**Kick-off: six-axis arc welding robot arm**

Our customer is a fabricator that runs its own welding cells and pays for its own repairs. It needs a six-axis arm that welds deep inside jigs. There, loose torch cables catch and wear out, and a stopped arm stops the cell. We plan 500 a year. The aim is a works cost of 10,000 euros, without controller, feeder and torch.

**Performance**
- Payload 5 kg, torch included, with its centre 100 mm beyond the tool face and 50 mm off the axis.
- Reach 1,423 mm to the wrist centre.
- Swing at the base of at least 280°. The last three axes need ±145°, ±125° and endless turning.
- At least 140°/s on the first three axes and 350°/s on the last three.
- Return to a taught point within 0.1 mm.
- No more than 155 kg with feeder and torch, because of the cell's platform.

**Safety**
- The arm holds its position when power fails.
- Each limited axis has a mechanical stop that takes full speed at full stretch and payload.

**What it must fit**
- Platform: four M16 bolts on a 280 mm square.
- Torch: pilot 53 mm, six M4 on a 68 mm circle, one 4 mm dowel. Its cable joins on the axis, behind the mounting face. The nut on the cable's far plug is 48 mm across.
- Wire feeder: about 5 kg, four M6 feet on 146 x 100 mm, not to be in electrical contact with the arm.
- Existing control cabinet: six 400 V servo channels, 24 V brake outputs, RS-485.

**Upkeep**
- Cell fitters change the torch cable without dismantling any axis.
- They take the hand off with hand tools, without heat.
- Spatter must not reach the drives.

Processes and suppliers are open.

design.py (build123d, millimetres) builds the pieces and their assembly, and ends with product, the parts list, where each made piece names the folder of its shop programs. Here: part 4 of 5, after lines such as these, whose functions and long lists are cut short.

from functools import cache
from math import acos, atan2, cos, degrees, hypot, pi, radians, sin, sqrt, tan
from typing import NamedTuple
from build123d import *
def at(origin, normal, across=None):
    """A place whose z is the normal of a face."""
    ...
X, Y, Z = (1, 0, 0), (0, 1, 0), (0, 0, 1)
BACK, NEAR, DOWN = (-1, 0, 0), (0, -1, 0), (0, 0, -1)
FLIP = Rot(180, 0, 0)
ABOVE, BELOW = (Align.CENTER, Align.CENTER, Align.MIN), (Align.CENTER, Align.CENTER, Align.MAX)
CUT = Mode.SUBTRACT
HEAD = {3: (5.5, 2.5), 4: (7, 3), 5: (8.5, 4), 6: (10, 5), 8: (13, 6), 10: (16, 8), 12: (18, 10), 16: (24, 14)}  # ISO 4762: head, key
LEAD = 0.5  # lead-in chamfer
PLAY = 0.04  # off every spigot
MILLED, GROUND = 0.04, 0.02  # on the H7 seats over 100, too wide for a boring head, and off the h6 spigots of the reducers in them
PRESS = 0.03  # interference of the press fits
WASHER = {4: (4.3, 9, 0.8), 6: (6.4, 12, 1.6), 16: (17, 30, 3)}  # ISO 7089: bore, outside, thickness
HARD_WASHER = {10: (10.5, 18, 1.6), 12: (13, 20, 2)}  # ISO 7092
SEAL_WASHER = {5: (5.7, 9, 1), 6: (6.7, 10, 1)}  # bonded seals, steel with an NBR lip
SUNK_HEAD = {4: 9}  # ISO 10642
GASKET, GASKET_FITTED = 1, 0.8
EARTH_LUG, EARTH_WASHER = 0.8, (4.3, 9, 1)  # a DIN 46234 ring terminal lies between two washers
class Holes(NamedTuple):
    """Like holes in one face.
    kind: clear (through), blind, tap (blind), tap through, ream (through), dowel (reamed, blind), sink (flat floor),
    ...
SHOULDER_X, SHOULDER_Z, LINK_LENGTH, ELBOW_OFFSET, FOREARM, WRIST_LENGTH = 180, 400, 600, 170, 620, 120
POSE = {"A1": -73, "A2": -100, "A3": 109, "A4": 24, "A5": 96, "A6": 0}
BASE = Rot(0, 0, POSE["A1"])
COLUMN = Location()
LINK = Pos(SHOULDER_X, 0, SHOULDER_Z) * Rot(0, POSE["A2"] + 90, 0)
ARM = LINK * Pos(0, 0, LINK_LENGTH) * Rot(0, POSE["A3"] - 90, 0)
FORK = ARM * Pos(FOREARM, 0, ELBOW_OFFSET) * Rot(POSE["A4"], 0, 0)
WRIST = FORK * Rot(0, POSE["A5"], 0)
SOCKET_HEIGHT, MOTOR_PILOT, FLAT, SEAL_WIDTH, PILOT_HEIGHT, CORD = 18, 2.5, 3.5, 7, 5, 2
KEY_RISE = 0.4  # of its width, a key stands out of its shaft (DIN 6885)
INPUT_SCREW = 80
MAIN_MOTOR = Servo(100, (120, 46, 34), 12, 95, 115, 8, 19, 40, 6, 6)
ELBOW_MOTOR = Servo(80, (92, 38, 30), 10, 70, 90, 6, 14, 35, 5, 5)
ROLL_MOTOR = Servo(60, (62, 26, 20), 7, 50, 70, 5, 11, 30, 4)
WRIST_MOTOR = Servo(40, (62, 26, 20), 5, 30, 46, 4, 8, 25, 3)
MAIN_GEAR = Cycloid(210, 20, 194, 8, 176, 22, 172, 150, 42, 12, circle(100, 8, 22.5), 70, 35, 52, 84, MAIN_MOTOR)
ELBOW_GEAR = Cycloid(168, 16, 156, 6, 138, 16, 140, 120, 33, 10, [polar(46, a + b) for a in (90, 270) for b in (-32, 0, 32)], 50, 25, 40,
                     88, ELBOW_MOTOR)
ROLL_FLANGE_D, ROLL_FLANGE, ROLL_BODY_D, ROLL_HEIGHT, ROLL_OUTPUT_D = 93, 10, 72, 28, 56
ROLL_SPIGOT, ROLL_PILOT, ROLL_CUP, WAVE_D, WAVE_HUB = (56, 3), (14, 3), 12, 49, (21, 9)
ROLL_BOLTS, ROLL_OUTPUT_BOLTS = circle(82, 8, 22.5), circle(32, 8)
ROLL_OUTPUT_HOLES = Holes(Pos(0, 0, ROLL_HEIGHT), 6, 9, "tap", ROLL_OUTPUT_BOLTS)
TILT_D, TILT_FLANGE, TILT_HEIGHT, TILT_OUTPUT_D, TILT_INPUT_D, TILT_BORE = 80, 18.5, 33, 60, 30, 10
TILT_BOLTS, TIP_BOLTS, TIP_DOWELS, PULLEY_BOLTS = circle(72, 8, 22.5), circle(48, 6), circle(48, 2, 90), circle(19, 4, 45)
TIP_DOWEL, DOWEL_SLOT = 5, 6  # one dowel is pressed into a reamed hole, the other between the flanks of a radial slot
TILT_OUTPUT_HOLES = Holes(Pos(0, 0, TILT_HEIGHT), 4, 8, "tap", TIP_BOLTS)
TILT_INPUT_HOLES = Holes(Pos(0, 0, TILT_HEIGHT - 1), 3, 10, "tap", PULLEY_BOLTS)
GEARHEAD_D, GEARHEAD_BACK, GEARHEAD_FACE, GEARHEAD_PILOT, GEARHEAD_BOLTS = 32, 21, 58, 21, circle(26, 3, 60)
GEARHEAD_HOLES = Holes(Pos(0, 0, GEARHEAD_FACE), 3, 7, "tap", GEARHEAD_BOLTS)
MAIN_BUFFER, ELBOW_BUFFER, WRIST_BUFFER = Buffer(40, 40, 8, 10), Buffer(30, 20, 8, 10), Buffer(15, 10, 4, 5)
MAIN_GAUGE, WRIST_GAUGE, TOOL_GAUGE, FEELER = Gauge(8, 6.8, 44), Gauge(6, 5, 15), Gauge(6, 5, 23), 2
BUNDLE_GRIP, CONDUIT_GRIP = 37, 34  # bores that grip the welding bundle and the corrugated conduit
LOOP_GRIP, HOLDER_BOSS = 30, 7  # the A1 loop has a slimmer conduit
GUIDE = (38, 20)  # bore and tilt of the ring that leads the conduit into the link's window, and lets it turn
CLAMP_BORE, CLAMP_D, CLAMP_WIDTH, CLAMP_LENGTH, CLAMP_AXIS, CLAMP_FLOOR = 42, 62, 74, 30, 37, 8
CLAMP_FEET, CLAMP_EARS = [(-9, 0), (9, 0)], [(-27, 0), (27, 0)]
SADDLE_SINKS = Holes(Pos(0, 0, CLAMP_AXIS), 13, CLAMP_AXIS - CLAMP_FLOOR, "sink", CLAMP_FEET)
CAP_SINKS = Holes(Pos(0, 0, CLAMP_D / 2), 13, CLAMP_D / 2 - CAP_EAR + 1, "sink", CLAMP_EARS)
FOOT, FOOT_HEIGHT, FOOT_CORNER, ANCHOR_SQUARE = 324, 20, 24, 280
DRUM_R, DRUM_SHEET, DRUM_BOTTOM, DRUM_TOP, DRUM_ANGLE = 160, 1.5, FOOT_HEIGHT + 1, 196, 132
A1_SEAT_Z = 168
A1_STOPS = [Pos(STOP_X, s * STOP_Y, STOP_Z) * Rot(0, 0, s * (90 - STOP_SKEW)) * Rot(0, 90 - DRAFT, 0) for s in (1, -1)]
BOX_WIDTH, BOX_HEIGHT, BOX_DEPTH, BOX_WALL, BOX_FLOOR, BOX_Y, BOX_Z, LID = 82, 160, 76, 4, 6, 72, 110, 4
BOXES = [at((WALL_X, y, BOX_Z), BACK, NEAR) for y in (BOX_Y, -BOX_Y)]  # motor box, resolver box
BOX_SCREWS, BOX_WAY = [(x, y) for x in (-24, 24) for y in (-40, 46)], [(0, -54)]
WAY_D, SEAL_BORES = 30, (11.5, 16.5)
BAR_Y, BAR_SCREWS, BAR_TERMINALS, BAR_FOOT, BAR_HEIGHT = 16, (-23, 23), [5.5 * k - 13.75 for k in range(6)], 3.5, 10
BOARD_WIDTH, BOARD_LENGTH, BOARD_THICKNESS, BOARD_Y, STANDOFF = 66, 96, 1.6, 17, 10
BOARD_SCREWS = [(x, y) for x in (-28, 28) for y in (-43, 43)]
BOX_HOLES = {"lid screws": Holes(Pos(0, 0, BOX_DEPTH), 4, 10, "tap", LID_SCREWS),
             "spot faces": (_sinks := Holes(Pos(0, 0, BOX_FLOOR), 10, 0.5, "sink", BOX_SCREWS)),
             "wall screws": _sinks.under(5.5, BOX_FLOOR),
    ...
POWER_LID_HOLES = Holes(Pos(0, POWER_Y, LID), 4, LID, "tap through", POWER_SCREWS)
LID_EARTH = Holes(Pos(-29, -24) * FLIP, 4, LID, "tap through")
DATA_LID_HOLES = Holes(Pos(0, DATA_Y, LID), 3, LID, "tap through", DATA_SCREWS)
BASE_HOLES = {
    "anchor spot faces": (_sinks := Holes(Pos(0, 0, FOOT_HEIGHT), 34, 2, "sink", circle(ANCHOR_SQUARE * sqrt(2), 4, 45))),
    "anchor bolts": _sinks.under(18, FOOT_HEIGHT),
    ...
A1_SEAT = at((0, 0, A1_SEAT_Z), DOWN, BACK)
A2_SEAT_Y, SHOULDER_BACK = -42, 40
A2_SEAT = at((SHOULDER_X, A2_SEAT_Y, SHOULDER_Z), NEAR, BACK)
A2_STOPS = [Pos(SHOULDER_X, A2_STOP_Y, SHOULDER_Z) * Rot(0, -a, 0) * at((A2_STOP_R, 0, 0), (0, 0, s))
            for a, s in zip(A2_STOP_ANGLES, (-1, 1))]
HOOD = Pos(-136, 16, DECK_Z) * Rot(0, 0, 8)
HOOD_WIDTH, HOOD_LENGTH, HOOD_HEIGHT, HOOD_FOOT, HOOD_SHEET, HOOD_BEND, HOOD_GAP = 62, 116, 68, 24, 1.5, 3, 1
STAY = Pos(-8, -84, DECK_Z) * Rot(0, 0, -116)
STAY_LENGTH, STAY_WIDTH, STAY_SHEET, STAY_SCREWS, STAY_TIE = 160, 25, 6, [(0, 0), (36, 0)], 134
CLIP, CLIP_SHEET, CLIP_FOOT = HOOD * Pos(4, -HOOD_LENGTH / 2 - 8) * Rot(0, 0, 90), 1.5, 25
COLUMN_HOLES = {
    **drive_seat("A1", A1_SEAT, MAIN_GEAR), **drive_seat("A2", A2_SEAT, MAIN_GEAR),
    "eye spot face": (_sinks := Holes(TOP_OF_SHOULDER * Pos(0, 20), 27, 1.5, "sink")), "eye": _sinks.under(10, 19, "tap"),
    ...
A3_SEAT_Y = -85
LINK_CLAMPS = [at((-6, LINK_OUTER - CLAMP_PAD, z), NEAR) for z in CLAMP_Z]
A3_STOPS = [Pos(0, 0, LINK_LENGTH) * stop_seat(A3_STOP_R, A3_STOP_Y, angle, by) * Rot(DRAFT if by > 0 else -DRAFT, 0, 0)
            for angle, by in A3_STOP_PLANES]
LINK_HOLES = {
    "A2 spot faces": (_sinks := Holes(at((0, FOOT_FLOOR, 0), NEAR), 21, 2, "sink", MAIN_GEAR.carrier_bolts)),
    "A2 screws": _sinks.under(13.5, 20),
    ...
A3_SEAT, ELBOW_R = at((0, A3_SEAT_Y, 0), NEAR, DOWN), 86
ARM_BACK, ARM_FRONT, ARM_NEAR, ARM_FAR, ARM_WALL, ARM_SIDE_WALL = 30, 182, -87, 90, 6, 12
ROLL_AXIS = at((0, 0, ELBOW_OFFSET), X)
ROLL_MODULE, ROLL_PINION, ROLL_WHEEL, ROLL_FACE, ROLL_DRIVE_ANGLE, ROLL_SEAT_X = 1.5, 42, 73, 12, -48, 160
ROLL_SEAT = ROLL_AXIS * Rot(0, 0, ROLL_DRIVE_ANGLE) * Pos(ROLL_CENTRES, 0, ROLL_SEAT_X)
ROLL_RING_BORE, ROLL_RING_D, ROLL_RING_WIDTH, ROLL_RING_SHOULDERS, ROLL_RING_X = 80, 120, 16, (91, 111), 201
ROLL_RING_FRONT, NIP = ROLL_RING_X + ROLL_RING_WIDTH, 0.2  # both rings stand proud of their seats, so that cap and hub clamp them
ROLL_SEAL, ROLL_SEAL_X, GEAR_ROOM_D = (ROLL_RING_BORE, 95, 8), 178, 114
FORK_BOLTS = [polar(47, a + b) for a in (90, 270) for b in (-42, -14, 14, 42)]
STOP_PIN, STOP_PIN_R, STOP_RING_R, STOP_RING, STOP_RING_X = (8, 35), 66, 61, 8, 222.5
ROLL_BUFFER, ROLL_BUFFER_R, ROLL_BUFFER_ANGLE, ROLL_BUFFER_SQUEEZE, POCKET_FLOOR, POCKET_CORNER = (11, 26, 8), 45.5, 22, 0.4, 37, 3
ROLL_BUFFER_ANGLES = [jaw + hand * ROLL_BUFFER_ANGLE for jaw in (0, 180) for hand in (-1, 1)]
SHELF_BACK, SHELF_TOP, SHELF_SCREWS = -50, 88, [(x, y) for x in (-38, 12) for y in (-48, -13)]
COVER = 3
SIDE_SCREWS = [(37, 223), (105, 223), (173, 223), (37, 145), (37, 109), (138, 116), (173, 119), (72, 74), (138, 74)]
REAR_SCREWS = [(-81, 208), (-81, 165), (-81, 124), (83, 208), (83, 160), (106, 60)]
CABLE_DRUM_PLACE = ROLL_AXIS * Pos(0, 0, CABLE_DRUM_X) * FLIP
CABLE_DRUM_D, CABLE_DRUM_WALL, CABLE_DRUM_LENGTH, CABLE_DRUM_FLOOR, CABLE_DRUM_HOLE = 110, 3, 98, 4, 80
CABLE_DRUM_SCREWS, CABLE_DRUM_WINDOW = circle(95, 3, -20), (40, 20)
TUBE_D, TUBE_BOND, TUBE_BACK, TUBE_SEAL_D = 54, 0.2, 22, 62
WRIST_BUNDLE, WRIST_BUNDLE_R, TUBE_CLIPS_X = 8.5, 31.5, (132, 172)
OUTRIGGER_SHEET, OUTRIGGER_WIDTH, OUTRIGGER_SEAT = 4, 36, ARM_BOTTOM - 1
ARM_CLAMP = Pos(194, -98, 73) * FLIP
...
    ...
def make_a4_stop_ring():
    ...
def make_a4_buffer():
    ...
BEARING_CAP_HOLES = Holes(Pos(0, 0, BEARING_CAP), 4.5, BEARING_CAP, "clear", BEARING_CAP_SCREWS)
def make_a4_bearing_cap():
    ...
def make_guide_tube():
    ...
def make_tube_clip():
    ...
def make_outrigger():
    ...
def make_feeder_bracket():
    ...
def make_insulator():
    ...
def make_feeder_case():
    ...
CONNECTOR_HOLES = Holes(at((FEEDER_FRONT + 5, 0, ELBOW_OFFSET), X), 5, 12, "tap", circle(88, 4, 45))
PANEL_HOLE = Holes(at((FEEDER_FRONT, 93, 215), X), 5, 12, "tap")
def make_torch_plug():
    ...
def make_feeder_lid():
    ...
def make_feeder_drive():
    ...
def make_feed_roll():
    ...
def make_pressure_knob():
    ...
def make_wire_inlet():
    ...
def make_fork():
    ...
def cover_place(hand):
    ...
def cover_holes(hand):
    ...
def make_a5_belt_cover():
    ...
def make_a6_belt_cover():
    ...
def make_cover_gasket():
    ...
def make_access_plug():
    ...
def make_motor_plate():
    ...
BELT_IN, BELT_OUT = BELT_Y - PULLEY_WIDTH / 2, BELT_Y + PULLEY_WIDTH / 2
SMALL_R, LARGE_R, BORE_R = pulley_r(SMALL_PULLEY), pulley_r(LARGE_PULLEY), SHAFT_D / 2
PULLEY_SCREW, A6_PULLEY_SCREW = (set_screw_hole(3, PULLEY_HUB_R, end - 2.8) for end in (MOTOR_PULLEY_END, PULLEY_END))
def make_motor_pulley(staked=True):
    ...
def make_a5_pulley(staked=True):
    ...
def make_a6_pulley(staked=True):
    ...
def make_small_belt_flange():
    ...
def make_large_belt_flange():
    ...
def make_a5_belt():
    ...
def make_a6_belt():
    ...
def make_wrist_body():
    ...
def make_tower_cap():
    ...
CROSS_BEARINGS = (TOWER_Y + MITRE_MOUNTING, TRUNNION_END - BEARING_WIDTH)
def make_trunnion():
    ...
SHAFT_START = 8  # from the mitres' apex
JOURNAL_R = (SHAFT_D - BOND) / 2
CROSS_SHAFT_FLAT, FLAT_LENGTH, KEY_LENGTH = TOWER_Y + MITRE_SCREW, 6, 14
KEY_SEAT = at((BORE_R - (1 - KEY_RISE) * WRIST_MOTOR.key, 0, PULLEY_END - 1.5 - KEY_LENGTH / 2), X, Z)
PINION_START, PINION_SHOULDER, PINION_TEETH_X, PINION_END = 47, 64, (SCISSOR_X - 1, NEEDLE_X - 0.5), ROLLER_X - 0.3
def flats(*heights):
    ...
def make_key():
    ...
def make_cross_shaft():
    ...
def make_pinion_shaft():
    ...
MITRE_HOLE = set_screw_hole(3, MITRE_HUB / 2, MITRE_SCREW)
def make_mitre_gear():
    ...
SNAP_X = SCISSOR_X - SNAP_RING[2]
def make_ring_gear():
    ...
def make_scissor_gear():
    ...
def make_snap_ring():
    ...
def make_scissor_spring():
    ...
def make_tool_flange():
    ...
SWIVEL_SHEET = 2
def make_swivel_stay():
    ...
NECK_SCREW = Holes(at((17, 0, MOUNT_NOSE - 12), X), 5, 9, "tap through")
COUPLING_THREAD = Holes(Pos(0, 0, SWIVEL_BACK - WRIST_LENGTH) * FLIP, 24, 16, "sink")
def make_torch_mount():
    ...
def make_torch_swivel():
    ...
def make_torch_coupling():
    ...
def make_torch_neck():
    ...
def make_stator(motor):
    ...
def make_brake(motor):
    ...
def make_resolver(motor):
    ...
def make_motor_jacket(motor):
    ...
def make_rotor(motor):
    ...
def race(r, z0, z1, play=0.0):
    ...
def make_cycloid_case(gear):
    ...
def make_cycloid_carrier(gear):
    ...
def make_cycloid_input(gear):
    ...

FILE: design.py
ROLL_RACE, CUP_R = (ROLL_OUTPUT_D / 2, ROLL_CUP + 1, ROLL_HEIGHT - 1), WAVE_D / 2 + 0.5
WAVE_SCREW = set_screw_hole(3, WAVE_HUB[0] / 2, 4)


def make_roll_case():
    with BuildPart() as case:
        r, top, back = (ROLL_BODY_D - GROUND) / 2, ROLL_RACE[2], -ROLL_FLANGE - ROLL_SPIGOT[1]
        turn([(CUP_R + 0.05, back), *((x, -ROLL_FLANGE - z) for x, z in spigot(*ROLL_SPIGOT, GROUND)[3:0:-1]),
              (ROLL_FLANGE_D / 2, -ROLL_FLANGE), (ROLL_FLANGE_D / 2, 0), (r, 0), (r, top - LEAD), (r - LEAD, top),
              *race(*ROLL_RACE, 0.05)[:0:-1], (ROLL_RACE[0] + 0.05, ROLL_CUP), (CUP_R + 0.05, ROLL_CUP)])
        drill(Holes(Location(), 5.5, ROLL_FLANGE, "clear", ROLL_BOLTS))
    return case.part


def make_roll_output():
    with BuildPart() as output:  # the flange, with the flexspline's cup behind it
        turn([(0, ROLL_CUP), (WAVE_D / 2 + 0.05, ROLL_CUP), (WAVE_D / 2 + 0.05, -ROLL_FLANGE), (CUP_R, -ROLL_FLANGE), (CUP_R, ROLL_RACE[1]),
              *race(*ROLL_RACE)[:-1], (ROLL_RACE[0], ROLL_HEIGHT), (0, ROLL_HEIGHT)])
        drill(ROLL_OUTPUT_HOLES, Holes(ROLL_OUTPUT_HOLES.face, ROLL_PILOT[0], ROLL_PILOT[1] + 1, "fit"))
    return output.part


def make_roll_input():
    with BuildPart() as wave:  # keyed to the motor's shaft, it passes the adapter's bore with the motor
        bore, (hub, end) = ROLL_MOTOR.shaft / 2, WAVE_HUB
        turn([(bore, -ROLL_FLANGE), (WAVE_D / 2, -ROLL_FLANGE), (WAVE_D / 2, -2), (hub / 2, -2), (hub / 2, end), (bore, end)])
        Box(ROLL_MOTOR.keyway(), ROLL_MOTOR.key, 2 * ROLL_FLANGE, align=(Align.MIN, Align.CENTER, Align.CENTER), mode=CUT)
        drill(WAVE_SCREW)
    return wave.part


ROLL_RING_RACE = (48, ROLL_RING_X, ROLL_RING_FRONT)


def make_roll_outer_ring():
    with BuildPart() as ring:
        turn([(ROLL_RING_D / 2, ROLL_RING_X), (ROLL_RING_D / 2, ROLL_RING_FRONT), *race(*ROLL_RING_RACE, 0.05)[::-1]])
    return ring.part


def make_roll_inner_ring():
    with BuildPart() as ring:
        turn([(ROLL_RING_BORE / 2, ROLL_RING_FRONT), (ROLL_RING_BORE / 2, ROLL_RING_X), *race(*ROLL_RING_RACE)])
    return ring.part


def make_tilt_case():
    with BuildPart() as case:
        r = (TILT_D - PLAY) / 2
        turn([(r - LEAD, 0), (r, LEAD), (r, TILT_FLANGE), *race(TILT_OUTPUT_D / 2, 6, TILT_FLANGE, 0.05)[::-1],
              *race(TILT_INPUT_D / 2, 0, 6, 0.05)[::-1]])
        drill(Holes(Pos(0, 0, TILT_FLANGE), 3.4, TILT_FLANGE, "clear", TILT_BOLTS))
    return case.part


def make_tilt_output():
    with BuildPart() as output:
        turn([(TILT_INPUT_D / 2 + 0.05, 6.5), *race(TILT_OUTPUT_D / 2, 6.1, TILT_FLANGE - 0.1)[:-1], (TILT_OUTPUT_D / 2, TILT_HEIGHT),
              (TILT_INPUT_D / 2 + 0.05, TILT_HEIGHT)])
        drill(TILT_OUTPUT_HOLES, Holes(TILT_OUTPUT_HOLES.face, TIP_DOWEL, 6, "sink", TIP_DOWELS))
    return output.part


def make_tilt_input():
    with BuildPart() as wave:
        turn([(TILT_BORE / 2, 1), (TILT_INPUT_D / 2, 1), *race(TILT_INPUT_D / 2, 0, 6)[1:-1], (TILT_INPUT_D / 2, TILT_HEIGHT - 1),
              (TILT_BORE / 2, TILT_HEIGHT - 1)])
        drill(TILT_INPUT_HOLES)
    return wave.part


SUN_RACE, CARRIER_RACE = (7, GEARHEAD_BACK, GEARHEAD_BACK + 11), (7, PINION_START - 1, GEARHEAD_FACE + 2)


def make_gearhead_case():
    with BuildPart() as case:
        r = GEARHEAD_D / 2
        turn([(r, GEARHEAD_BACK), (r, GEARHEAD_FACE - LEAD), (r - LEAD, GEARHEAD_FACE),
              *((x, GEARHEAD_FACE + z) for x, z in spigot(GEARHEAD_PILOT, 2, 2 * GROUND)[1:4]), *race(*CARRIER_RACE, 0.05)[::-1],
              (r - 2, CARRIER_RACE[1]), (r - 2, SUN_RACE[2]), *race(*SUN_RACE, 0.05)[::-1]])
        drill(GEARHEAD_HOLES)
    return case.part


def make_gearhead_carrier():
    with BuildPart() as carrier:  # its bore ends in a flat for the pinion's shank
        r, floor, back = CARRIER_RACE[0], CARRIER_RACE[1] - 0.5, SUN_RACE[2] + 1
        turn([(0, floor - 3), (3.5, floor - 3), (3.5, back), (GEARHEAD_D / 2 - 2.5, back), (GEARHEAD_D / 2 - 2.5, floor), (r, floor),
              *race(*CARRIER_RACE)[1:-1], (r, PINION_SHOULDER), (BORE_R, PINION_SHOULDER), (BORE_R, floor + 1), (0, floor + 1)])
        with Locations((FLAT, 0, floor)):
            Box(2, SHAFT_D / 2, FLAT_LENGTH + 1, align=(Align.MIN, Align.CENTER, Align.MIN))
    return carrier.part


def make_gearhead_sun():
    with BuildPart() as sun:  # the mitre bears on the shoulder of its shaft
        r, _, end = SUN_RACE
        turn([(0, SHAFT_START), (JOURNAL_R - LEAD, SHAFT_START), (JOURNAL_R, SHAFT_START + LEAD), (JOURNAL_R, MITRE_MOUNTING),
              (r, MITRE_MOUNTING), *race(*SUN_RACE)[1:], (3, end), (3, end + 10), (0, end + 10)])
        flats(MITRE_SCREW)
    return sun.part


def make_roller_outer_ring():
    with BuildPart() as ring:
        turn([(ROLLER_D / 2, ROLLER_X), (ROLLER_D / 2, ROLLER_X + ROLLER_WIDTH),
              *race(ROLLER_RACE_R, ROLLER_X, ROLLER_X + ROLLER_WIDTH, 0.05)[::-1]])
        drill(ROLLER_SINKS, ROLLER_SINKS.under(5.5, ROLLER_WIDTH))
    return ring.part


def make_roller_inner_ring():
    with BuildPart() as ring:
        turn([(ROLLER_BORE / 2, ROLLER_X + ROLLER_WIDTH), (ROLLER_BORE / 2, ROLLER_X), *race(ROLLER_RACE_R, ROLLER_X, ROLLER_X + ROLLER_WIDTH)])
        drill(Holes(ROLLER_SINKS.face, 5.5, ROLLER_WIDTH, "clear", FLANGE_BOLTS))
    return ring.part


TIP_RACE = (27.5, 0, BEARING_WIDTH)


def make_tip_outer_ring():
    with BuildPart() as ring:
        turn([(TIP_BEARING_D / 2, 0), (TIP_BEARING_D / 2, BEARING_WIDTH), *race(*TIP_RACE, 0.05)[::-1]])
    return ring.part


def make_tip_inner_ring():
    with BuildPart() as ring:
        turn([(TRUNNION_D / 2, BEARING_WIDTH), (TRUNNION_D / 2, 0), *race(*TIP_RACE)])
    return ring.part


def make_ring(bore, d, width):
    with BuildPart() as ring:
        turn(tube(bore, d, 0, width))
    return ring.part


def make_lip_seal(bore, d, width):
    with BuildPart() as seal:
        r, rim = bore / 2, d / 2
        turn([(r + 1, 0), (rim, 0), (rim, width), (rim - 1.2, width), (rim - 1.2, 1.5), (r + 2, 1.5), (r + 1.8, width - 1),
              (r, width - 1.5), (r, width - 2.5)])
    return seal.part


def make_o_ring(bore):
    with BuildPart() as ring:
        Torus((bore + CORD) / 2, CORD / 2)
    return ring.part


# ---------------------------------------------------------------- screws and pins

def hex_socket(across, top, depth):
    with BuildSketch(Plane.XY.offset(top)) as sketch:
        RegularPolygon(across / 2, 6, major_radius=False)
    extrude(sketch.sketch, -depth, mode=CUT)


@cache
def make_cap_screw(d, length):
    with BuildPart() as screw:
        head, key = HEAD[d]
        turn([(0, -length), (d / 2 - 0.4, -length), (d / 2, 0.4 - length), (d / 2, 0), (head / 2, 0), (head / 2, 0.9 * d),
              (head / 2 - 0.1 * d, d), (0, d)])
        hex_socket(key, d, 0.55 * d)
    return screw.part


def make_anchor_bolt():
    return make_cap_screw(16, FOOT_HEIGHT + 1)  # its thread in the platform is left off


@cache
def make_button_screw(d, length):
    with BuildPart() as screw:
        r = {4: 3.8, 5: 4.75, 6: 5.25}[d]
        turn([(0, -length), (d / 2 - 0.4, -length), (d / 2, 0.4 - length), (d / 2, 0), (r, 0), (r, 0.1 * d), (0.8 * r, 0.35 * d),
              (0.45 * r, 0.55 * d), (0, 0.55 * d)])
        hex_socket(0.62 * d, 0.55 * d, 0.35 * d)
    return screw.part


@cache
def make_sunk_screw(d, length):
    with BuildPart() as screw:
        r = SUNK_HEAD[d] / 2
        turn([(0, -length), (d / 2 - 0.4, -length), (d / 2, 0.4 - length), (d / 2, d / 2 - r), (r, 0), (0, 0)])
        hex_socket(0.62 * d, 0, 0.44 * d)
    return screw.part


@cache
def make_set_screw(d, length):
    with BuildPart() as screw:
        turn([(0, -length), (d / 2 - 0.4, -length), (d / 2, 0.4 - length), (d / 2, 0), (0, 0)])
        hex_socket(d / 2, 0, d / 2)
    return screw.part


def make_lock_nut():
    with BuildPart() as nut:  # ISO 7040 M6
        with BuildSketch():
            RegularPolygon(5, 6, major_radius=False)
            Circle(3, mode=CUT)
        extrude(amount=5.2)
        turn([(3, 5.2), (4.7, 5.2), (4, 7), (3, 7)])
    return nut.part


def make_dowel(d, length):
    with BuildPart() as pin:
        Cylinder(d / 2, length, align=ABOVE)
        chamfer(pin.edges().filter_by(GeomType.CIRCLE), 0.4)
    return pin.part


def make_pull_dowel():
    with BuildPart() as pin:  # DIN 7979, m6, tapped M3 for a puller
        add(make_dowel(TIP_DOWEL + 0.01, 16))
        drill(Holes(Pos(0, 0, 16), 3, 6, "tap"))
    return pin.part


# ---------------------------------------------------------------- where the drives sit

def spots(face, points, z=0.0, flipped=False):
    return [face * Pos(x, y, z) * (FLIP if flipped else Location()) for x, y in points]


def motor_screws(place, motor):
    return spots(place, motor.bolts(), -motor.flange, True)


def on_flat(shaft, z, length, flat=FLAT):
    """A set screw whose tip bears on a shaft's flat."""
    return shaft * at((flat + length, 0, z), X)


def on_key(shaft, hole, motor):
    return on_flat(shaft, hole.face.position.Z, 4, motor.shaft / 2 + KEY_RISE * motor.key)


MAIN_SEATS = [A1_SEAT, A2_SEAT]
MAIN_MOTORS = [seat * MAIN_GEAR.motor_place() for seat in MAIN_SEATS]
A3_MOTOR = ARM * A3_SEAT * ELBOW_GEAR.motor_place()
A4_DRIVE, A4_NECK, A4_HUB = ARM * ROLL_SEAT, ARM * ROLL_AXIS, FORK * at((-FOREARM, 0, 0), X)
A4_SHAFT = A4_DRIVE * Pos(0, 0, ADAPTER_BACK)
A4_MOTOR = A4_SHAFT * Rot(0, 0, 180)
A4_PINION = A4_DRIVE * Rot(0, 0, 180 + (180 + (ROLL_DRIVE_ANGLE - POSE["A4"]) * ROLL_WHEEL) / ROLL_PINION)
A4_CAP = A4_NECK * Pos(0, 0, ROLL_RING_FRONT)
A5_SHAFT, A6_SHAFT = (FORK * at((MOTOR_X[hand], 0, MOTOR_Z), (0, hand, 0)) for hand in (-1, 1))
A5_MOTOR = A5_SHAFT * Pos(0, 0, PLATE_Y) * Rot(0, 0, -90)
A6_MOTOR = A6_SHAFT * Pos(0, 0, PLATE_Y) * Rot(0, 0, 90)
A5_INPUT = FORK * at((0, 0, 0), NEAR)
TRUNNION = WRIST * at((0, 0, 0), Y)
CROSS_SHAFT = WRIST * CROSS_AXIS * Pos(0, 0, -TOWER_Y)
GEARHEAD, FLANGE = WRIST * TOWER_AXIS, WRIST * TOOL_AXIS
PINION_SHAFT = GEARHEAD * Rot(0, 0, SCISSOR_TWIST / 2 * TOOL_WHEEL / TOOL_PINION)
SMALL_BEARINGS = [TRUNNION * Pos(0, 0, z) for z in CROSS_BEARINGS]
MOTOR_BOX, RESOLVER_BOX = (BASE * box for box in BOXES)
MOTOR_LID, RESOLVER_LID = (BASE * box * Pos(0, 0, BOX_DEPTH + GASKET_FITTED) for box in BOXES)
UNDER_COVER = Pos(0, 0, -(GASKET + GASKET_FITTED) / 2)
BOARD = RESOLVER_BOX * Pos(0, BOARD_Y, BOX_FLOOR + STANDOFF)

CLAMPS = [*(LINK * clamp for clamp in LINK_CLAMPS), ARM * ARM_CLAMP]
SIDE_COVER_PLACE, REAR_COVER_PLACE = ARM * at((0, ARM_NEAR - GASKET_FITTED, 0), NEAR), ARM * at((ARM_BACK - COVER - GASKET_FITTED, 0, 0), X)
EARTH_POINTS = [MOTOR_LID * LID_EARTH.face,
                *(frame * place for frame, table in ((COLUMN, COLUMN_HOLES), (LINK, LINK_HOLES), (ARM, ARM_HOLES), (FORK, FORK_HOLES),
                                                     (MOTOR_BOX, BOX_HOLES)) for place in table["earth screw"].places())]
EARTH_LOCKS = [place * Pos(0, 0, EARTH_WASHER[2] + under) for place, under in zip(EARTH_POINTS, 5 * [EARTH_LUG] + 2 * [BAR_FOOT])]
EARTH_BAR = MOTOR_BOX * BOX_HOLES["earth screw"].face * Pos(0, BAR_Y, EARTH_WASHER[2])
SADDLE_SEATS, CAP_SEATS = ([c * Pos(0, 0, z) * p for c in CLAMPS for p in sinks.floors()]
                           for sinks, z in ((SADDLE_SINKS, 0), (CAP_SINKS, CLAMP_AXIS)))
ON_WASHER = Pos(0, 0, WASHER[6][2])
CABLE_DRUM, TUBE_CLIPS = ARM * CABLE_DRUM_PLACE, [FORK * at((x - FOREARM, 0, 0), X) for x in TUBE_CLIPS_X]
TIE_MOUNTS = [COLUMN_HOLES["motor mount"].face, ARM * TRAY_MOUNT.face]
HOLDERS = [BASE * BASE_HOLES["mount"].face, COLUMN_HOLES["mount"].face,
           *(LINK * place * Rot(0, 0, angle) * FLIP for place, angle in zip(LINK_HOLES["mounts"].floors(), (-90, 90)))]
GAUGES = [frame * table[f"gauge thread{axis}"].face
          for frame, table, axis in ((BASE, BASE_HOLES, ""), (COLUMN, COLUMN_HOLES, ""), (ARM, ARM_HOLES, ""), (ARM, ARM_HOLES, " A4"),
                                     (FORK, FORK_HOLES, ""), (WRIST, WRIST_HOLES, ""))]
LINERS = [clamp * at((0, 0, CLAMP_AXIS), Y) for clamp in CLAMPS]
ROLLS = [ARM * at((x, 6, ELBOW_OFFSET + s * (ROLL_D + 0.4) / 2), NEAR) for x in ROLLS_X for s in (-1, 1)]
KNOBS = [ARM * Pos(x, -5, ELBOW_OFFSET + 50) for x in KNOBS_X]
WIRE_INLET = ARM * at((FEEDER_BACK, 0, ELBOW_OFFSET), BACK)

# ---------------------------------------------------------------- material and finish of the made pieces

ORANGE, BLACK, STEEL, ZINC, ALUMINIUM = "#f2500f paint", "black paint", "steel", "zinc steel", "aluminium"
# The foundry delivers the castings that carry load in temper T6, as their plans say; its oven is no step of its own
CAST, SHEET, BAR, ALLOY = "aluminium A356", "aluminium 5052-H32", "aluminium 6061-T6", "alloy steel 42CrMo4"
MADE = {"Base": ("ductile iron", BLACK), "Base cover": ("structural steel S355", BLACK), "Junction box": (CAST, BLACK),
        "Motor box lid": (SHEET, BLACK), "Resolver box lid": (SHEET, BLACK),
        "Resolver board": ("FR4", "green plastic"), "Column": (CAST, ORANGE), "Cable hood": ("steel DC01", BLACK),
        "Conduit stay": ("structural steel S355", "dark grey paint"),
        "Link arm": (CAST, ORANGE), "Clamp saddle": ("acetal (POM)", "black plastic"), "Clamp cap": ("acetal (POM)", "black plastic"),
        "Arm housing": (CAST, ORANGE), "Roof plate": ("steel DC01", BLACK),
        "A4 motor adapter": (BAR, ALUMINIUM), "A4 pinion": (ALLOY, STEEL), "A4 gear": (ALLOY, STEEL),
        "A4 hub": ("steel C45", "blackened steel"), **dict.fromkeys(("A4 stop ring", "A4 bearing cap"), ("structural steel S355", ZINC)),
        **dict.fromkeys(("Small belt flange", "Large belt flange"), ("steel DC01", ZINC)),
        "Cable drum": ("acetal (POM)", "white plastic"),
        "Arm side cover": (SHEET, ORANGE), "Arm rear cover": (SHEET, ORANGE), "Outrigger": ("mild steel S235", BLACK),
        "Feeder bracket": ("mild steel S235", BLACK),
        "Fork": (CAST, ORANGE), "Guide tube": (BAR, ALUMINIUM), "Motor plate": ("mild steel S235", ZINC), "Motor pulley": (BAR, ALUMINIUM),
        "A5 pulley": (BAR, ALUMINIUM),
        "A6 pulley": (BAR, ALUMINIUM), "A5 belt cover": (CAST, ORANGE), "A6 belt cover": (CAST, ORANGE), "Wrist body": (CAST, ORANGE),
        "Trunnion": ("steel C45", STEEL), "Cross shaft": (ALLOY, STEEL), "Pinion shaft": ("case-hardening steel 16MnCr5", STEEL),
        "Ring gear": (ALLOY, STEEL), "Scissor gear": (ALLOY, STEEL), "Scissor spring": ("spring steel", STEEL), "Tower cap": (BAR, ORANGE),
        "Tool flange": ("steel C45", "blackened steel"), "Swivel stay": ("steel DC01", ORANGE),
        **dict.fromkeys(("Box gasket", "Side gasket", "Rear gasket", "Cover gasket"), ("rubber NBR", "black rubber"))}

if __name__ == "__main__":
    def each(piece, places, frame=Location()):
        return [frame * place * piece for place in places]

    def rows(table, start, lift=0.0):
        return [place for name, row in table.items() if name.rstrip("123456789 ") == start for place in row.places(lift)]

    cap, button, grub = make_cap_screw, make_button_screw, make_set_screw
    assembly = Compound(children=[
        BASE * make_base(),  # Base-1
        *each(make_ring(*WASHER[16]), BASE_HOLES["anchor bolts"].places(), BASE),  # Anchor washer
        *each(make_anchor_bolt(), BASE_HOLES["anchor bolts"].places(3), BASE),  # Anchor bolt
        BASE * make_base_cover(),  # Base cover-1
        BASE * make_brush_strip(),  # Brush strip-1
        *each(cap(6, 10), rows(BASE_HOLES, "cover screw", DRUM_SHEET), BASE),  # Base cover screw
        *each(make_roof_plate(), [Pos(0, 0, DRUM_TOP), Pos(0, 0, DRUM_TOP + DRUM_SHEET) * FLIP], BASE),  # Roof plate
        *each(button(4, 8), BASE_HOLES["roof screws"].places(DRUM_SHEET), BASE),  # Roof screw
        *each(make_junction_box(), BOXES, BASE),  # Junction box
        *each(cap(5, 16), [box * p for box in BOXES for p in BOX_HOLES["wall screws"].places()], BASE),  # Box screw
        MOTOR_BOX * Pos(*BOX_WAY[0]) * make_box_seal(SEAL_BORES[0]),  # Motor box seal-1
        RESOLVER_BOX * Pos(*BOX_WAY[0]) * make_box_seal(SEAL_BORES[1]),  # Resolver box seal-1
        EARTH_BAR * make_earth_bar(),  # Earth bar-1
        *each(make_ring(*EARTH_WASHER), EARTH_POINTS),  # Earth contact washer
        *each(make_ring(*EARTH_WASHER), EARTH_LOCKS),  # Earth lock washer
        *each(cap(4, 10), [place * Pos(0, 0, EARTH_WASHER[2]) for place in EARTH_LOCKS]),  # Earth screw
        *each(make_box_gasket(), [lid * UNDER_COVER for lid in (MOTOR_LID, RESOLVER_LID)]),  # Box gasket
        MOTOR_LID * make_motor_box_lid(),  # Motor box lid-1
        RESOLVER_LID * make_resolver_box_lid(),  # Resolver box lid-1
        *each(cap(4, 10), [box * p for box in BOXES for p in BOX_HOLES["lid screws"].places(LID + GASKET_FITTED)], BASE),  # Lid screw
        MOTOR_LID * POWER_LID_HOLES.face * make_motor_socket(),  # Motor socket-1
        *each(cap(4, 8), POWER_LID_HOLES.places(4), MOTOR_LID),  # Motor socket screw
        RESOLVER_LID * DATA_LID_HOLES.face * make_data_socket(),  # Data socket-1
        *each(cap(3, 6), DATA_LID_HOLES.places(3), RESOLVER_LID),  # Data socket screw
        *each(make_standoff(), spots(BOARD, BOARD_SCREWS, -STANDOFF)),  # Standoff
        BOARD * make_resolver_board(),  # Resolver board-1
        *each(cap(3, 6), spots(BOARD, BOARD_SCREWS, BOARD_THICKNESS)),  # Board screw
        *each(make_buffer(MAIN_BUFFER), [*(BASE * stop for stop in A1_STOPS), *A2_STOPS]),  # Buffer
        *each(make_buffer(ELBOW_BUFFER), A3_STOPS, LINK),  # A3 buffer
        *each(make_buffer(WRIST_BUFFER), A5_STOPS, FORK),  # A5 buffer
        *each(make_gauge_cartridge(MAIN_GAUGE), GAUGES[:3]),  # Main gauge cartridge
        *each(make_gauge_cartridge(WRIST_GAUGE), GAUGES[3:5]),  # Wrist gauge cartridge
        GAUGES[5] * make_gauge_cartridge(TOOL_GAUGE),  # A6 gauge cartridge-1
        *each(make_tie_mount(), TIE_MOUNTS),  # Tie mount
        *each(make_conduit_holder(LOOP_GRIP), HOLDERS[:2]),  # Loop holder
        HOLDERS[2] * make_conduit_holder(CONDUIT_GRIP),  # Conduit holder-1
        HOLDERS[3] * make_conduit_holder(*GUIDE),  # Conduit guide-1
        *each(grub(6, 12), [place * Pos(0, 0, 5) for place in HOLDERS[:2]]),  # Holder stud
        CLIP * make_conduit_clip(),  # Conduit clip-1
        COLUMN_HOLES["clip screw"].places(2 * CLIP_SHEET)[0] * cap(6, 12),  # Clip screw-1
        COLUMN * make_column(),  # Column-1
        *each(make_cycloid_case(MAIN_GEAR), MAIN_SEATS),  # Main reducer case
        *each(make_cycloid_carrier(MAIN_GEAR), [BASE * at((0, 0, A1_SEAT_Z), DOWN), LINK * at((0, A2_SEAT_Y, 0), NEAR)]),  # Main reducer carrier
        *each(make_cycloid_input(MAIN_GEAR), MAIN_SEATS),  # Main reducer input
        *each(cap(6, INPUT_SCREW), [seat * MAIN_GEAR.input_screw() for seat in MAIN_SEATS]),  # Main input screw
        *each(make_ring(*SEAL_WASHER[6]), [seat * MAIN_GEAR.input_seal() for seat in MAIN_SEATS]),  # Main seal washer
        *each(make_o_ring(MAIN_GEAR.spigot_d), [seat * Pos(0, 0, -0.4 * CORD) for seat in MAIN_SEATS]),  # Main O-ring
        *each(make_lip_seal(MAIN_GEAR.hub, MAIN_GEAR.seal, SEAL_WIDTH),
              [COLUMN_HOLES[f"{a} seal seat"].places(-2)[0] * FLIP for a in ("A1", "A2")]),  # Main shaft seal
        *each(cap(8, 35), [p for seat in MAIN_SEATS for p in spots(seat, MAIN_GEAR.bolts(), MAIN_GEAR.flange)]),  # Main case screw
        *each(cap(12, 35), [*(BASE * p for p in BASE_HOLES["carrier screws"].places()),
                            *(LINK * p for p in LINK_HOLES["A2 screws"].places(HARD_WASHER[12][2]))]),  # Main carrier screw
        *each(make_ring(*HARD_WASHER[12]), LINK_HOLES["A2 screws"].places(), LINK),  # A2 washer
        *each(make_stator(MAIN_MOTOR), MAIN_MOTORS),  # Main motor stator
        *each(make_rotor(MAIN_MOTOR), MAIN_MOTORS),  # Main motor rotor
        *each(make_brake(MAIN_MOTOR), MAIN_MOTORS),  # Main motor brake
        *each(make_resolver(MAIN_MOTOR), MAIN_MOTORS),  # Main motor resolver
        *each(cap(8, 25), [p for motor in MAIN_MOTORS for p in motor_screws(motor, MAIN_MOTOR)]),  # Main motor screw
        *each(make_motor_jacket(MAIN_MOTOR), MAIN_MOTORS),  # Main motor jacket
        COLUMN_HOLES["eye"].face * Rot(0, 0, 15) * make_lifting_eye(),  # Lifting eye-1
        *each(make_oil_plug(), [COLUMN_HOLES["A1 plug"].face, COLUMN_HOLES["A2 plug"].face, ARM * ARM_HOLES["A3 plug"].face,
                                COLUMN_HOLES["A2 drain"].face, ARM * ARM_HOLES["grease plug"].face]),  # Oil plug
        HOOD * make_cable_hood(),  # Cable hood-1
        *each(cap(5, 10), COLUMN_HOLES["hood screws"].places(HOOD_SHEET)),  # Hood screw
        STAY * make_conduit_stay(),  # Conduit stay-1
        *each(cap(6, 14), COLUMN_HOLES["stay screws"].places(STAY_SHEET)),  # Stay screw
        LINK * make_link_arm(),  # Link arm-1
        *each(button(6, 20), LINK_HOLES["mounts"].places(), LINK),  # Holder screw
        *each(make_clamp_saddle(), CLAMPS),  # Clamp saddle
        *each(make_clamp_liner(BUNDLE_GRIP), LINERS[:2]),  # Bundle liner
        LINERS[2] * make_clamp_liner(CONDUIT_GRIP),  # Conduit liner-1
        *each(make_ring(*WASHER[6]), [*SADDLE_SEATS, *CAP_SEATS]),  # Clamp washer
        *each(cap(6, 20), [seat * ON_WASHER for seat in SADDLE_SEATS[:4]]),  # Saddle screw
        *each(cap(6, 25), [seat * ON_WASHER for seat in SADDLE_SEATS[4:]]),  # Saddle bolt
        *each(make_lock_nut(), spots(CLAMPS[2], CLAMP_FEET, -OUTRIGGER_SHEET, True)),  # Saddle nut
        *each(make_clamp_cap(), [c * Pos(0, 0, CLAMP_AXIS) for c in CLAMPS]),  # Clamp cap
        *each(cap(6, 30), [seat * ON_WASHER for seat in CAP_SEATS]),  # Clamp screw
        ARM * make_arm_housing(),  # Arm housing-1
        ARM * A3_SEAT * make_cycloid_case(ELBOW_GEAR),  # A3 reducer case-1
        LINK * at((0, A3_SEAT_Y, LINK_LENGTH), NEAR) * make_cycloid_carrier(ELBOW_GEAR),  # A3 reducer carrier-1
        ARM * A3_SEAT * make_cycloid_input(ELBOW_GEAR),  # A3 reducer input-1
        ARM * A3_SEAT * ELBOW_GEAR.input_screw() * cap(5, INPUT_SCREW),  # A3 input screw-1
        ARM * A3_SEAT * ELBOW_GEAR.input_seal() * make_ring(*SEAL_WASHER[5]),  # A3 seal washer-1
        ARM * A3_SEAT * Pos(0, 0, -0.4 * CORD) * make_o_ring(ELBOW_GEAR.spigot_d),  # A3 O-ring-1
        ARM * ARM_HOLES["A3 seal seat"].places(-2)[0] * FLIP * make_lip_seal(ELBOW_GEAR.hub, ELBOW_GEAR.seal, SEAL_WIDTH),  # A3 shaft seal-1
        *each(cap(6, 30), spots(ARM * A3_SEAT, ELBOW_GEAR.bolts(), ELBOW_GEAR.flange)),  # A3 case screw
        *each(make_ring(*HARD_WASHER[10]), LINK_HOLES["A3 screws"].places(), LINK),  # A3 washer
        *each(cap(10, 40), LINK_HOLES["A3 screws"].places(HARD_WASHER[10][2]), LINK),  # A3 carrier screw
        A3_MOTOR * make_stator(ELBOW_MOTOR),  # A3 motor stator-1
        A3_MOTOR * make_rotor(ELBOW_MOTOR),  # A3 motor rotor-1
        A3_MOTOR * make_brake(ELBOW_MOTOR),  # A3 motor brake-1
        A3_MOTOR * make_resolver(ELBOW_MOTOR),  # A3 motor resolver-1
        *each(cap(6, 20), motor_screws(A3_MOTOR, ELBOW_MOTOR)),  # A3 motor screw
        A3_MOTOR * make_motor_jacket(ELBOW_MOTOR),  # A3 motor jacket-1
        A4_DRIVE * make_roll_case(),  # A4 reducer case-1
        A4_PINION * make_roll_output(),  # A4 reducer output-1
        A4_DRIVE * make_roll_input(),  # A4 wave generator-1
        on_key(A4_DRIVE, WAVE_SCREW, ROLL_MOTOR) * grub(3, 4),  # A4 set screw-1
        A4_DRIVE * make_a4_motor_adapter(),  # A4 motor adapter-1
        *each(cap(5, 30), ADAPTER_HOLES["case screws"].places(), A4_DRIVE),  # A4 case screw
        A4_PINION * make_a4_pinion(),  # A4 pinion-1
        *each(cap(6, 14), A4_PINION_HOLES["screws"].places(), A4_PINION),  # A4 pinion screw
        A4_NECK * Pos(0, 0, ROLL_SEAL_X) * make_lip_seal(*ROLL_SEAL),  # A4 shaft seal-1
        A4_HUB * make_a4_gear(),  # A4 gear-1
        A4_HUB * make_roll_inner_ring(),  # A4 bearing inner ring-1
        A4_NECK * make_roll_outer_ring(),  # A4 bearing outer ring-1
        A4_CAP * make_a4_bearing_cap(),  # A4 bearing cap-1
        *each(make_sunk_screw(4, 12), BEARING_CAP_HOLES.places(), A4_CAP),  # A4 cap screw
        A4_HUB * make_a4_hub(),  # A4 hub-1
        *each(cap(5, 25), A4_HUB_HOLES["screws"].places(), A4_HUB),  # A4 hub screw
        A4_HUB * Pos(0, 0, STOP_RING_X) * make_a4_stop_ring(),  # A4 stop ring-1
        *each(make_a4_buffer(), [Rot(0, 0, a) * Pos(ROLL_BUFFER_R, 0, STOP_RING_X) for a in ROLL_BUFFER_ANGLES], A4_HUB),  # A4 buffer
        ARM * ARM_HOLES["A4 stop pin"].floors()[0] * make_dowel(STOP_PIN[0] + PRESS, STOP_PIN[1]),  # A4 stop pin-1
        A4_MOTOR * make_stator(ROLL_MOTOR),  # A4 motor stator-1
        A4_SHAFT * make_rotor(ROLL_MOTOR),  # A4 motor rotor-1
        A4_MOTOR * make_brake(ROLL_MOTOR),  # A4 motor brake-1
        A4_MOTOR * make_resolver(ROLL_MOTOR),  # A4 motor resolver-1
        *each(cap(5, 16), motor_screws(A4_MOTOR, ROLL_MOTOR)),  # A4 motor screw
        CABLE_DRUM * make_cable_drum(),  # Cable drum-1
        *each(button(4, 12), spots(CABLE_DRUM, CABLE_DRUM_SCREWS, CABLE_DRUM_FLOOR)),  # Drum screw
        ARM * ARM_HOLES["brow screw"].face * button(4, 8),  # Brow screw-1
        SIDE_COVER_PLACE * UNDER_COVER * make_side_gasket(),  # Side gasket-1
        SIDE_COVER_PLACE * make_arm_side_cover(),  # Arm side cover-1
        *each(button(4, 10), spots(SIDE_COVER_PLACE, SIDE_SCREWS, COVER)),  # Side cover screw
        REAR_COVER_PLACE * Pos(0, 0, COVER + GASKET_FITTED) * UNDER_COVER * make_rear_gasket(),  # Rear gasket-1
        REAR_COVER_PLACE * make_arm_rear_cover(),  # Arm rear cover-1
        *each(button(4, 10), spots(REAR_COVER_PLACE, REAR_SCREWS, 0, True)),  # Rear cover screw
        REAR_COVER_PLACE * Pos(0, ELBOW_OFFSET) * make_tube_grommet(),  # Tube grommet-1
        ARM * ARM_HOLES["cable entry"].face * make_entry_grommet(),  # Entry grommet-1
        ARM * make_outrigger(),  # Outrigger-1
        *each(cap(6, 12), ARM_HOLES["outrigger"].places(OUTRIGGER_SHEET), ARM),  # Outrigger screw
        ARM * make_feeder_bracket(),  # Feeder bracket-1
        *each(cap(8, 16), ARM_HOLES["feeder seat"].places(TRAY_SHEET), ARM),  # Bracket screw
        *each(make_insulator(), spots(ARM, FEEDER_FEET, TRAY_TOP)),  # Insulator
        *each(cap(6, 14), spots(ARM, FEEDER_FEET, SHELF_TOP, True)),  # Insulator screw
        ARM * make_feeder_case(),  # Feeder case-1
        ARM * make_feeder_lid(),  # Feeder lid-1
        ARM * make_feeder_drive(),  # Feeder drive plate-1
        ROLLS[0] * make_feed_roll(),  # Rear feed roll-1
        ROLLS[1] * make_feed_roll(),  # Rear pressure roll-1
        ROLLS[2] * make_feed_roll(),  # Front feed roll-1
        ROLLS[3] * make_feed_roll(),  # Front pressure roll-1
        KNOBS[0] * make_pressure_knob(),  # Rear pressure knob-1
        KNOBS[1] * make_pressure_knob(),  # Front pressure knob-1
        *each(button(5, 10), [*CONNECTOR_HOLES.places(), PANEL_HOLE.face], ARM),  # Connector screw
        WIRE_INLET * make_wire_inlet(),  # Wire inlet-1
        FORK * make_fork(),  # Fork-1
        FORK * at((TUBE_BACK - FOREARM, 0, 0), X) * make_guide_tube(),  # Guide tube-1
        *each(make_tube_clip(), TUBE_CLIPS),  # Tube clip
        *each(cap(5, 20), spots(FORK * at((ROOT_BACK, 0, 0), X), FORK_BOLTS)),  # Fork screw
        *each(make_access_plug(), FORK_HOLES["access"].places(), FORK),  # Access plug
        *each(make_motor_plate(), [at((MOTOR_X[-1], -PLATE_Y, MOTOR_Z), NEAR),
                                   at((MOTOR_X[1], PLATE_Y + PLATE, MOTOR_Z), NEAR)], FORK),  # Motor plate
        *each(button(4, 12), [*FORK_HOLES["near plate"].places(PLATE), *FORK_HOLES["far plate"].places(PLATE)], FORK),  # Plate screw
        *each(make_stator(WRIST_MOTOR), [A5_MOTOR, A6_MOTOR]),  # Wrist motor stator
        *each(make_rotor(WRIST_MOTOR), [shaft * Pos(0, 0, PLATE_Y) for shaft in (A5_SHAFT, A6_SHAFT)]),  # Wrist motor rotor
        *each(make_brake(WRIST_MOTOR), [A5_MOTOR, A6_MOTOR]),  # Wrist motor brake
        *each(make_resolver(WRIST_MOTOR), [A5_MOTOR, A6_MOTOR]),  # Wrist motor resolver
        *each(cap(4, 10), [*motor_screws(A5_MOTOR, WRIST_MOTOR), *motor_screws(A6_MOTOR, WRIST_MOTOR)]),  # Wrist motor screw
        GEARHEAD * make_gearhead_case(),  # Gearhead case-1
        PINION_SHAFT * make_gearhead_carrier(),  # Gearhead carrier-1
        GEARHEAD * make_gearhead_sun(),  # Gearhead sun-1
        *each(cap(3, 10), WRIST_HOLES["gearhead screws"].places(), WRIST),  # Gearhead screw
        *each(make_motor_pulley(), [A5_SHAFT, A6_SHAFT]),  # Motor pulley
        *each(make_small_belt_flange(), [shaft * Pos(0, 0, BELT_IN - BELT_FLANGE) for shaft in (A5_SHAFT, A6_SHAFT)]),  # Small belt flange
        *each(make_large_belt_flange(), [shaft * Pos(0, 0, BELT_OUT) for shaft in (A5_INPUT, CROSS_SHAFT)]),  # Large belt flange
        *each(grub(3, 4), [*(on_key(shaft, PULLEY_SCREW, WRIST_MOTOR) for shaft in (A5_SHAFT, A6_SHAFT)),
                           on_key(CROSS_SHAFT, A6_PULLEY_SCREW, WRIST_MOTOR)]),  # Pulley set screw
        CROSS_SHAFT * KEY_SEAT * make_key(),  # Pulley key-1
        A5_INPUT * make_a5_pulley(),  # A5 pulley-1
        *each(cap(3, 30), PULLEY_SINKS.floors(), A5_INPUT),  # A5 pulley screw
        FORK * FORK_HOLES["A5 hub"].face * make_ring(PULLEY_BEARING[0], 28.8, BEARING_WIDTH),  # Pulley bearing inner ring-1
        FORK * FORK_HOLES["A5 hub"].face * make_ring(28.9, PULLEY_BEARING[1], BEARING_WIDTH),  # Pulley bearing outer ring-1
        CROSS_SHAFT * make_a6_pulley(),  # A6 pulley-1
        FORK * at((0, -BELT_Y, 0), NEAR) * make_a5_belt(),  # A5 belt-1
        FORK * at((0, BELT_Y, 0), NEAR) * make_a6_belt(),  # A6 belt-1
        *each(make_cover_gasket(), [at((0, hand * (SEAM + GASKET_FITTED / 2) + GASKET / 2, 0), NEAR) for hand in (-1, 1)], FORK),  # Cover gasket
        FORK * cover_place(-1) * make_a5_belt_cover(),  # A5 belt cover-1
        FORK * cover_place(1) * make_a6_belt_cover(),  # A6 belt cover-1
        *each(cap(4, 14), [cover_place(hand) * p for hand in (-1, 1) for p in cover_holes(hand)["screws"].places()], FORK),  # Belt cover screw
        WRIST * make_wrist_body(),  # Wrist body-1

        WRIST * A5_SEAT * make_tilt_case(),  # A5 reducer case-1
        FORK * A5_SEAT * make_tilt_output(),  # A5 reducer output-1
        FORK * A5_SEAT * make_tilt_input(),  # A5 wave generator-1
        *each(cap(3, 25), WRIST_HOLES["A5 case screws"].places(TILT_FLANGE), WRIST),  # A5 case screw
        *each(cap(4, 12), FORK_HOLES["A5 screws"].places(), FORK),  # A5 output screw
        *each(make_pull_dowel(), [*FORK_HOLES["A5 dowel"].places(-16), *SLOTTED_HOLE.places(-16)], FORK),  # A5 dowel
        TRUNNION * make_trunnion(),  # Trunnion-1
        *each(cap(4, 20), TRUNNION_HOLES["screws"].places(), TRUNNION),  # Trunnion screw
        TRUNNION * Pos(0, 0, TIP_BEARING_Y) * make_tip_inner_ring(),  # Tip bearing inner ring-1
        TRUNNION * Pos(0, 0, TIP_BEARING_Y) * make_tip_outer_ring(),  # Tip bearing outer ring-1
        *each(make_ring(SHAFT_D, 12.4, BEARING_WIDTH), SMALL_BEARINGS),  # Shaft bearing inner ring
        *each(make_ring(12.5, BEARING_D, BEARING_WIDTH), SMALL_BEARINGS),  # Shaft bearing outer ring
        CROSS_SHAFT * make_cross_shaft(),  # Cross shaft-1
        PINION_SHAFT * make_pinion_shaft(),  # Pinion shaft-1
        GEARHEAD * Pos(0, 0, NEEDLE_X) * make_ring(NEEDLE_BORE + 0.03, NEEDLE_D + PRESS, NEEDLE_WIDTH),  # Pinion bearing-1
        WRIST * WRIST_HOLES["cap seat"].face * FLIP * make_tower_cap(),  # Tower cap-1
        *each(make_mitre_gear(), [GEARHEAD, WRIST * CROSS_AXIS]),  # Mitre gear
        *each(grub(3, 4), [on_flat(shaft, MITRE_SCREW, 4) for shaft in (GEARHEAD, WRIST * CROSS_AXIS)]),  # Mitre set screw
        FLANGE * make_ring_gear(),  # Ring gear-1
        FLANGE * Rot(0, 0, -SCISSOR_TWIST) * make_scissor_gear(),  # Scissor gear-1
        *each(make_scissor_spring(), [place * at((0, -SPRING_FITTED / 2, 0), Y) for place in SPRING_PLACES], FLANGE),  # Scissor spring
        FLANGE * Pos(0, 0, SNAP_X) * make_snap_ring(),  # Snap ring-1
        WRIST * WRIST_HOLES["seal seat"].floors()[0] * make_lip_seal(ROLLER_BORE, WRIST_SEAL_D, WRIST_SEAL_WIDTH),  # A6 shaft seal-1
        FLANGE * make_roller_outer_ring(),  # A6 bearing outer ring-1
        FLANGE * make_roller_inner_ring(),  # A6 bearing inner ring-1
        *each(cap(5, 20), ROLLER_SINKS.floors(), FLANGE),  # A6 bearing screw
        FLANGE * make_tool_flange(),  # Tool flange-1
        *each(cap(5, 30), FLANGE_HOLES["screws"].places(), FLANGE),  # Flange screw
        FLANGE * FLANGE_HOLES["dowel"].places(-10)[0] * make_dowel(4, 14),  # Tool dowel-1
        TORCH * make_torch_mount(),  # Torch mount-1
        TORCH * make_torch_swivel(),  # Torch swivel-1
        ARM * TORCH_SOCKET * make_torch_plug(),  # Torch cable plug-1
        TORCH * COUPLING_THREAD.face * make_torch_coupling(),  # Torch cable coupling-1
        TORCH * make_torch_neck(),  # Torch neck-1
        TORCH * NECK_SCREW.face * grub(5, 8),  # Neck set screw-1
        *each(cap(4, 16), spots(TORCH, TOOL_BOLTS, MOUNT_FLANGE)),  # Torch screw
        WRIST * WRIST_HOLES["swivel stay"].face * make_swivel_stay(),  # Swivel stay-1
        *each(button(4, 8), WRIST_HOLES["swivel stay"].places(SWIVEL_SHEET), WRIST),  # Swivel stay screw
    ])

    # ------------------------------------------------------------ pieces

    # The earth screws have spring washers; the other screws in metal are set with thread locker, which isn't listed as a join
    screws = {"Base cover screw": "ISO4762 M6x10", "Box screw": "ISO4762 M5x16", "Lid screw": "ISO4762 M4x10",
              "Motor socket screw": "ISO4762 M4x8",
              "Data socket screw": "ISO4762 M3x6", "Board screw": "ISO4762 M3x6", "Main case screw": "ISO4762 M8x35",
              "Main carrier screw": "ISO4762 M12x35", "Main motor screw": "ISO4762 M8x25",
              "Hood screw": "ISO4762 M5x10", "Stay screw": "ISO4762 M6x14", "Holder screw": "ISO7380 M6x20",
              "Saddle screw": "ISO4762 M6x20", "Clamp screw": "ISO4762 M6x30",
              "A3 case screw": "ISO4762 M6x30", "A3 carrier screw": "ISO4762 M10x40", "A3 motor screw": "ISO4762 M6x20",
              "A4 case screw": "ISO4762 M5x30", "A4 pinion screw": "ISO4762 M6x14", "A4 hub screw": "ISO4762 M5x25",
              "A4 cap screw": "ISO10642 M4x12", "Main input screw": "ISO4762 M6x80", "A3 input screw": "ISO4762 M5x80",
              "Roof screw": "ISO7380 M4x8", "Brow screw": "ISO7380 M4x8", "Clip screw": "ISO4762 M6x12",
              "Holder stud": "ISO4026 M6x12", "A4 set screw": "ISO4026 M3x4", "A4 motor screw": "ISO4762 M5x16",
              "Drum screw": "ISO7380 M4x12", "Side cover screw": "ISO7380 M4x10",
              "Rear cover screw": "ISO7380 M4x10", "Bracket screw": "ISO4762 M8x16", "Insulator screw": "ISO4762 M6x14",
              "Connector screw": "ISO7380 M5x10", "Neck set screw": "ISO4026 M5x8", "Fork screw": "ISO4762 M5x20",
              "Plate screw": "ISO7380 M4x12",
              "Wrist motor screw": "ISO4762 M4x10", "Pulley set screw": "ISO4026 M3x4", "A5 pulley screw": "ISO4762 M3x30",
              "Belt cover screw": "ISO4762 M4x14", "A5 case screw": "ISO4762 M3x25",
              "A5 output screw": "ISO4762 M4x12", "Trunnion screw": "ISO4762 M4x20", "Gearhead screw": "ISO4762 M3x10",
              "Mitre set screw": "ISO4026 M3x4", "A6 bearing screw": "ISO4762 M5x20",
              "Flange screw": "ISO4762 M5x30", "Torch screw": "ISO4762 M4x16", "Swivel stay screw": "ISO7380 M4x8",
              "Anchor washer": "ISO7089 M16", "Tool dowel": "ISO2338 4x14",
              "Earth screw": "ISO4762 M4x10", "Outrigger screw": "ISO4762 M6x12", "Saddle bolt": "ISO4762 M6x25",
              "Saddle nut": "ISO7040 M6", "Clamp washer": "ISO7089 M6"}

    def unit(name, parts):
        """The parts of one bought unit: finish, grams and tapped holes of each."""
        return {part: {"bought": name, "finish": finish, "grams": grams,
                       **({"threads": [t for h in holes for t in (h.threads() if isinstance(h, Holes) else [h])]} if holes else {})}
                for part, (finish, grams, *holes) in parts.items()}

    def stud(d, z0, z1, place=Location()):
        return Holes(place * Pos(0, 0, z0), d, z0 - z1).threads()[0] | {"male": True}

    def servo(part, size, rating, *grams):
        return unit(f"AC servomotor {rating}, with 24 V holding brake, resolver and thermistor",
                    {f"{part} {name}": (finish, g, *([size.centre_hole()] if size.centre and name == "rotor" else []))
                     for name, finish, g in zip(("stator", "rotor", "brake", "resolver"), (BLACK, STEEL, BLACK, BLACK), grams)})

    def buffer(part, size, grams):
        name = f"polyurethane stop buffer {size.d} x {size.height}, 92 Shore A, with M{size.screw} stud"
        return {part: rubber(part, name, grams, stud(size.screw, 0, -size.stud))[part] | {"material": "TPU"}}

    def gauge(part, size, grams):
        return unit(f"gauge cartridge M{size.screw} x {size.length} with sprung feeler and cap",
                    {part: (ZINC, grams, stud(size.screw, 0, -size.screw))})

    def rubber(part, name, grams, *threads):
        return {part: unit(name, {part: ("black rubber", grams, *threads)})[part] | {"material": "rubber NBR"}}

    rolls, knobs = ["Rear feed roll", "Rear pressure roll", "Front feed roll", "Front pressure roll"], ["Rear pressure knob",
        "Front pressure knob"]
    pieces = {
        **{name: {"folder": name.lower().replace(" ", "_"), "material": material, "finish": finish}
           for name, (material, finish) in MADE.items()},
        **{name: {"bought": size} for name, size in screws.items()},
        **servo("Main motor", MAIN_MOTOR, "frame 100, 400 V 2 kW 6.4 Nm", 3700, 1200, 1100, 400),
        **servo("A3 motor", ELBOW_MOTOR, "frame 80, 400 V 0.9 kW 2.6 Nm", 1900, 600, 600, 250),
        **servo("A4 motor", ROLL_MOTOR, "frame 60, 400 V 0.4 kW 0.9 Nm, sealed shaft", 750, 220, 280, 110),
        **servo("Wrist motor", WRIST_MOTOR, "frame 40, 400 V 0.2 kW 0.38 Nm", 380, 110, 160, 60),
        **unit("cycloidal reducer 121:1, 600 Nm, with angular contact main bearings and output seal",
               {"Main reducer case": (ORANGE, 3700), "Main reducer carrier": (STEEL, 6400, MAIN_GEAR.carrier_holes()),
                "Main reducer input": (STEEL, 600)}),
        **unit("cycloidal reducer 105:1, 250 Nm, with angular contact main bearings and output seal",
               {"A3 reducer case": (ORANGE, 1900), "A3 reducer carrier": (STEEL, 3200, ELBOW_GEAR.carrier_holes()),
                "A3 reducer input": (STEEL, 280)}),
        **unit("high-torque cup-type strain wave reducer size 20, 50:1, 33 Nm, 73 Nm peak, with crossed roller bearing and output seal",
               {"A4 reducer case": (STEEL, 560), "A4 reducer output": (STEEL, 310, ROLL_OUTPUT_HOLES),
                "A4 wave generator": (STEEL, 110, WAVE_SCREW._replace(depth=3.2))}),
        **unit("high-torque hat-type strain wave reducer size 17, 50:1, 21 Nm, 44 Nm peak, with crossed roller and input bearings, sealed",
               {"A5 reducer case": (STEEL, 340), "A5 reducer output": (STEEL, 310, TILT_OUTPUT_HOLES),
                "A5 wave generator": (STEEL, 120, TILT_INPUT_HOLES)}),
        **unit("sealed crossed roller bearing 80 x 120 x 16", {"A4 bearing outer ring": (STEEL, 430), "A4 bearing inner ring": (STEEL, 270)}),
        **unit("drawn cup needle bearing HK0606 6 x 10 x 6", {"Pinion bearing": (STEEL, 1.5)}),
        **unit("precision planetary gearbox 32, 5:1, 2.5 Nm, 5 Nm peak, 3 arcmin, with input shaft",
               {"Gearhead case": (STEEL, 130, GEARHEAD_HOLES), "Gearhead carrier": (STEEL, 70), "Gearhead sun": (STEEL, 20)}),
        **unit("sealed crossed roller bearing 55 x 120 x 15 with mounting holes",
               {"A6 bearing outer ring": (STEEL, 640), "A6 bearing inner ring": (STEEL, 360)}),
        **unit("ball bearing 6810-2RS 50 x 65 x 7", {"Tip bearing inner ring": (STEEL, 20), "Tip bearing outer ring": (STEEL, 32)}),
        "Shaft bearing inner ring": {"bought": "BEARING 608"}, "Shaft bearing outer ring": {"bought": "BEARING 608"},
        "Pulley bearing inner ring": {"bought": "BEARING 6805"}, "Pulley bearing outer ring": {"bought": "BEARING 6805"},
        "Main O-ring": {"bought": f"ORING {MAIN_GEAR.spigot_d}x{CORD}"}, "A3 O-ring": {"bought": f"ORING {ELBOW_GEAR.spigot_d}x{CORD}"},
        **unit("stock mitre gear, module 1, 20 teeth, case-hardened, bore 8",
               {"Mitre gear": ("blackened steel", 15, MITRE_HOLE._replace(depth=4))}),
        **rubber("Main shaft seal", "radial shaft seal 35 x 52 x 7 NBR", 14),
        **rubber("A3 shaft seal", "radial shaft seal 25 x 40 x 7 NBR", 9),
        **rubber("A6 shaft seal", "radial shaft seal 55 x 63 x 5 NBR", 7),
        **rubber("A5 belt", f"toothed belt HTD {A5_BELT}-5M-9", 28), **rubber("A6 belt", f"toothed belt HTD {A6_BELT}-5M-9", 24),
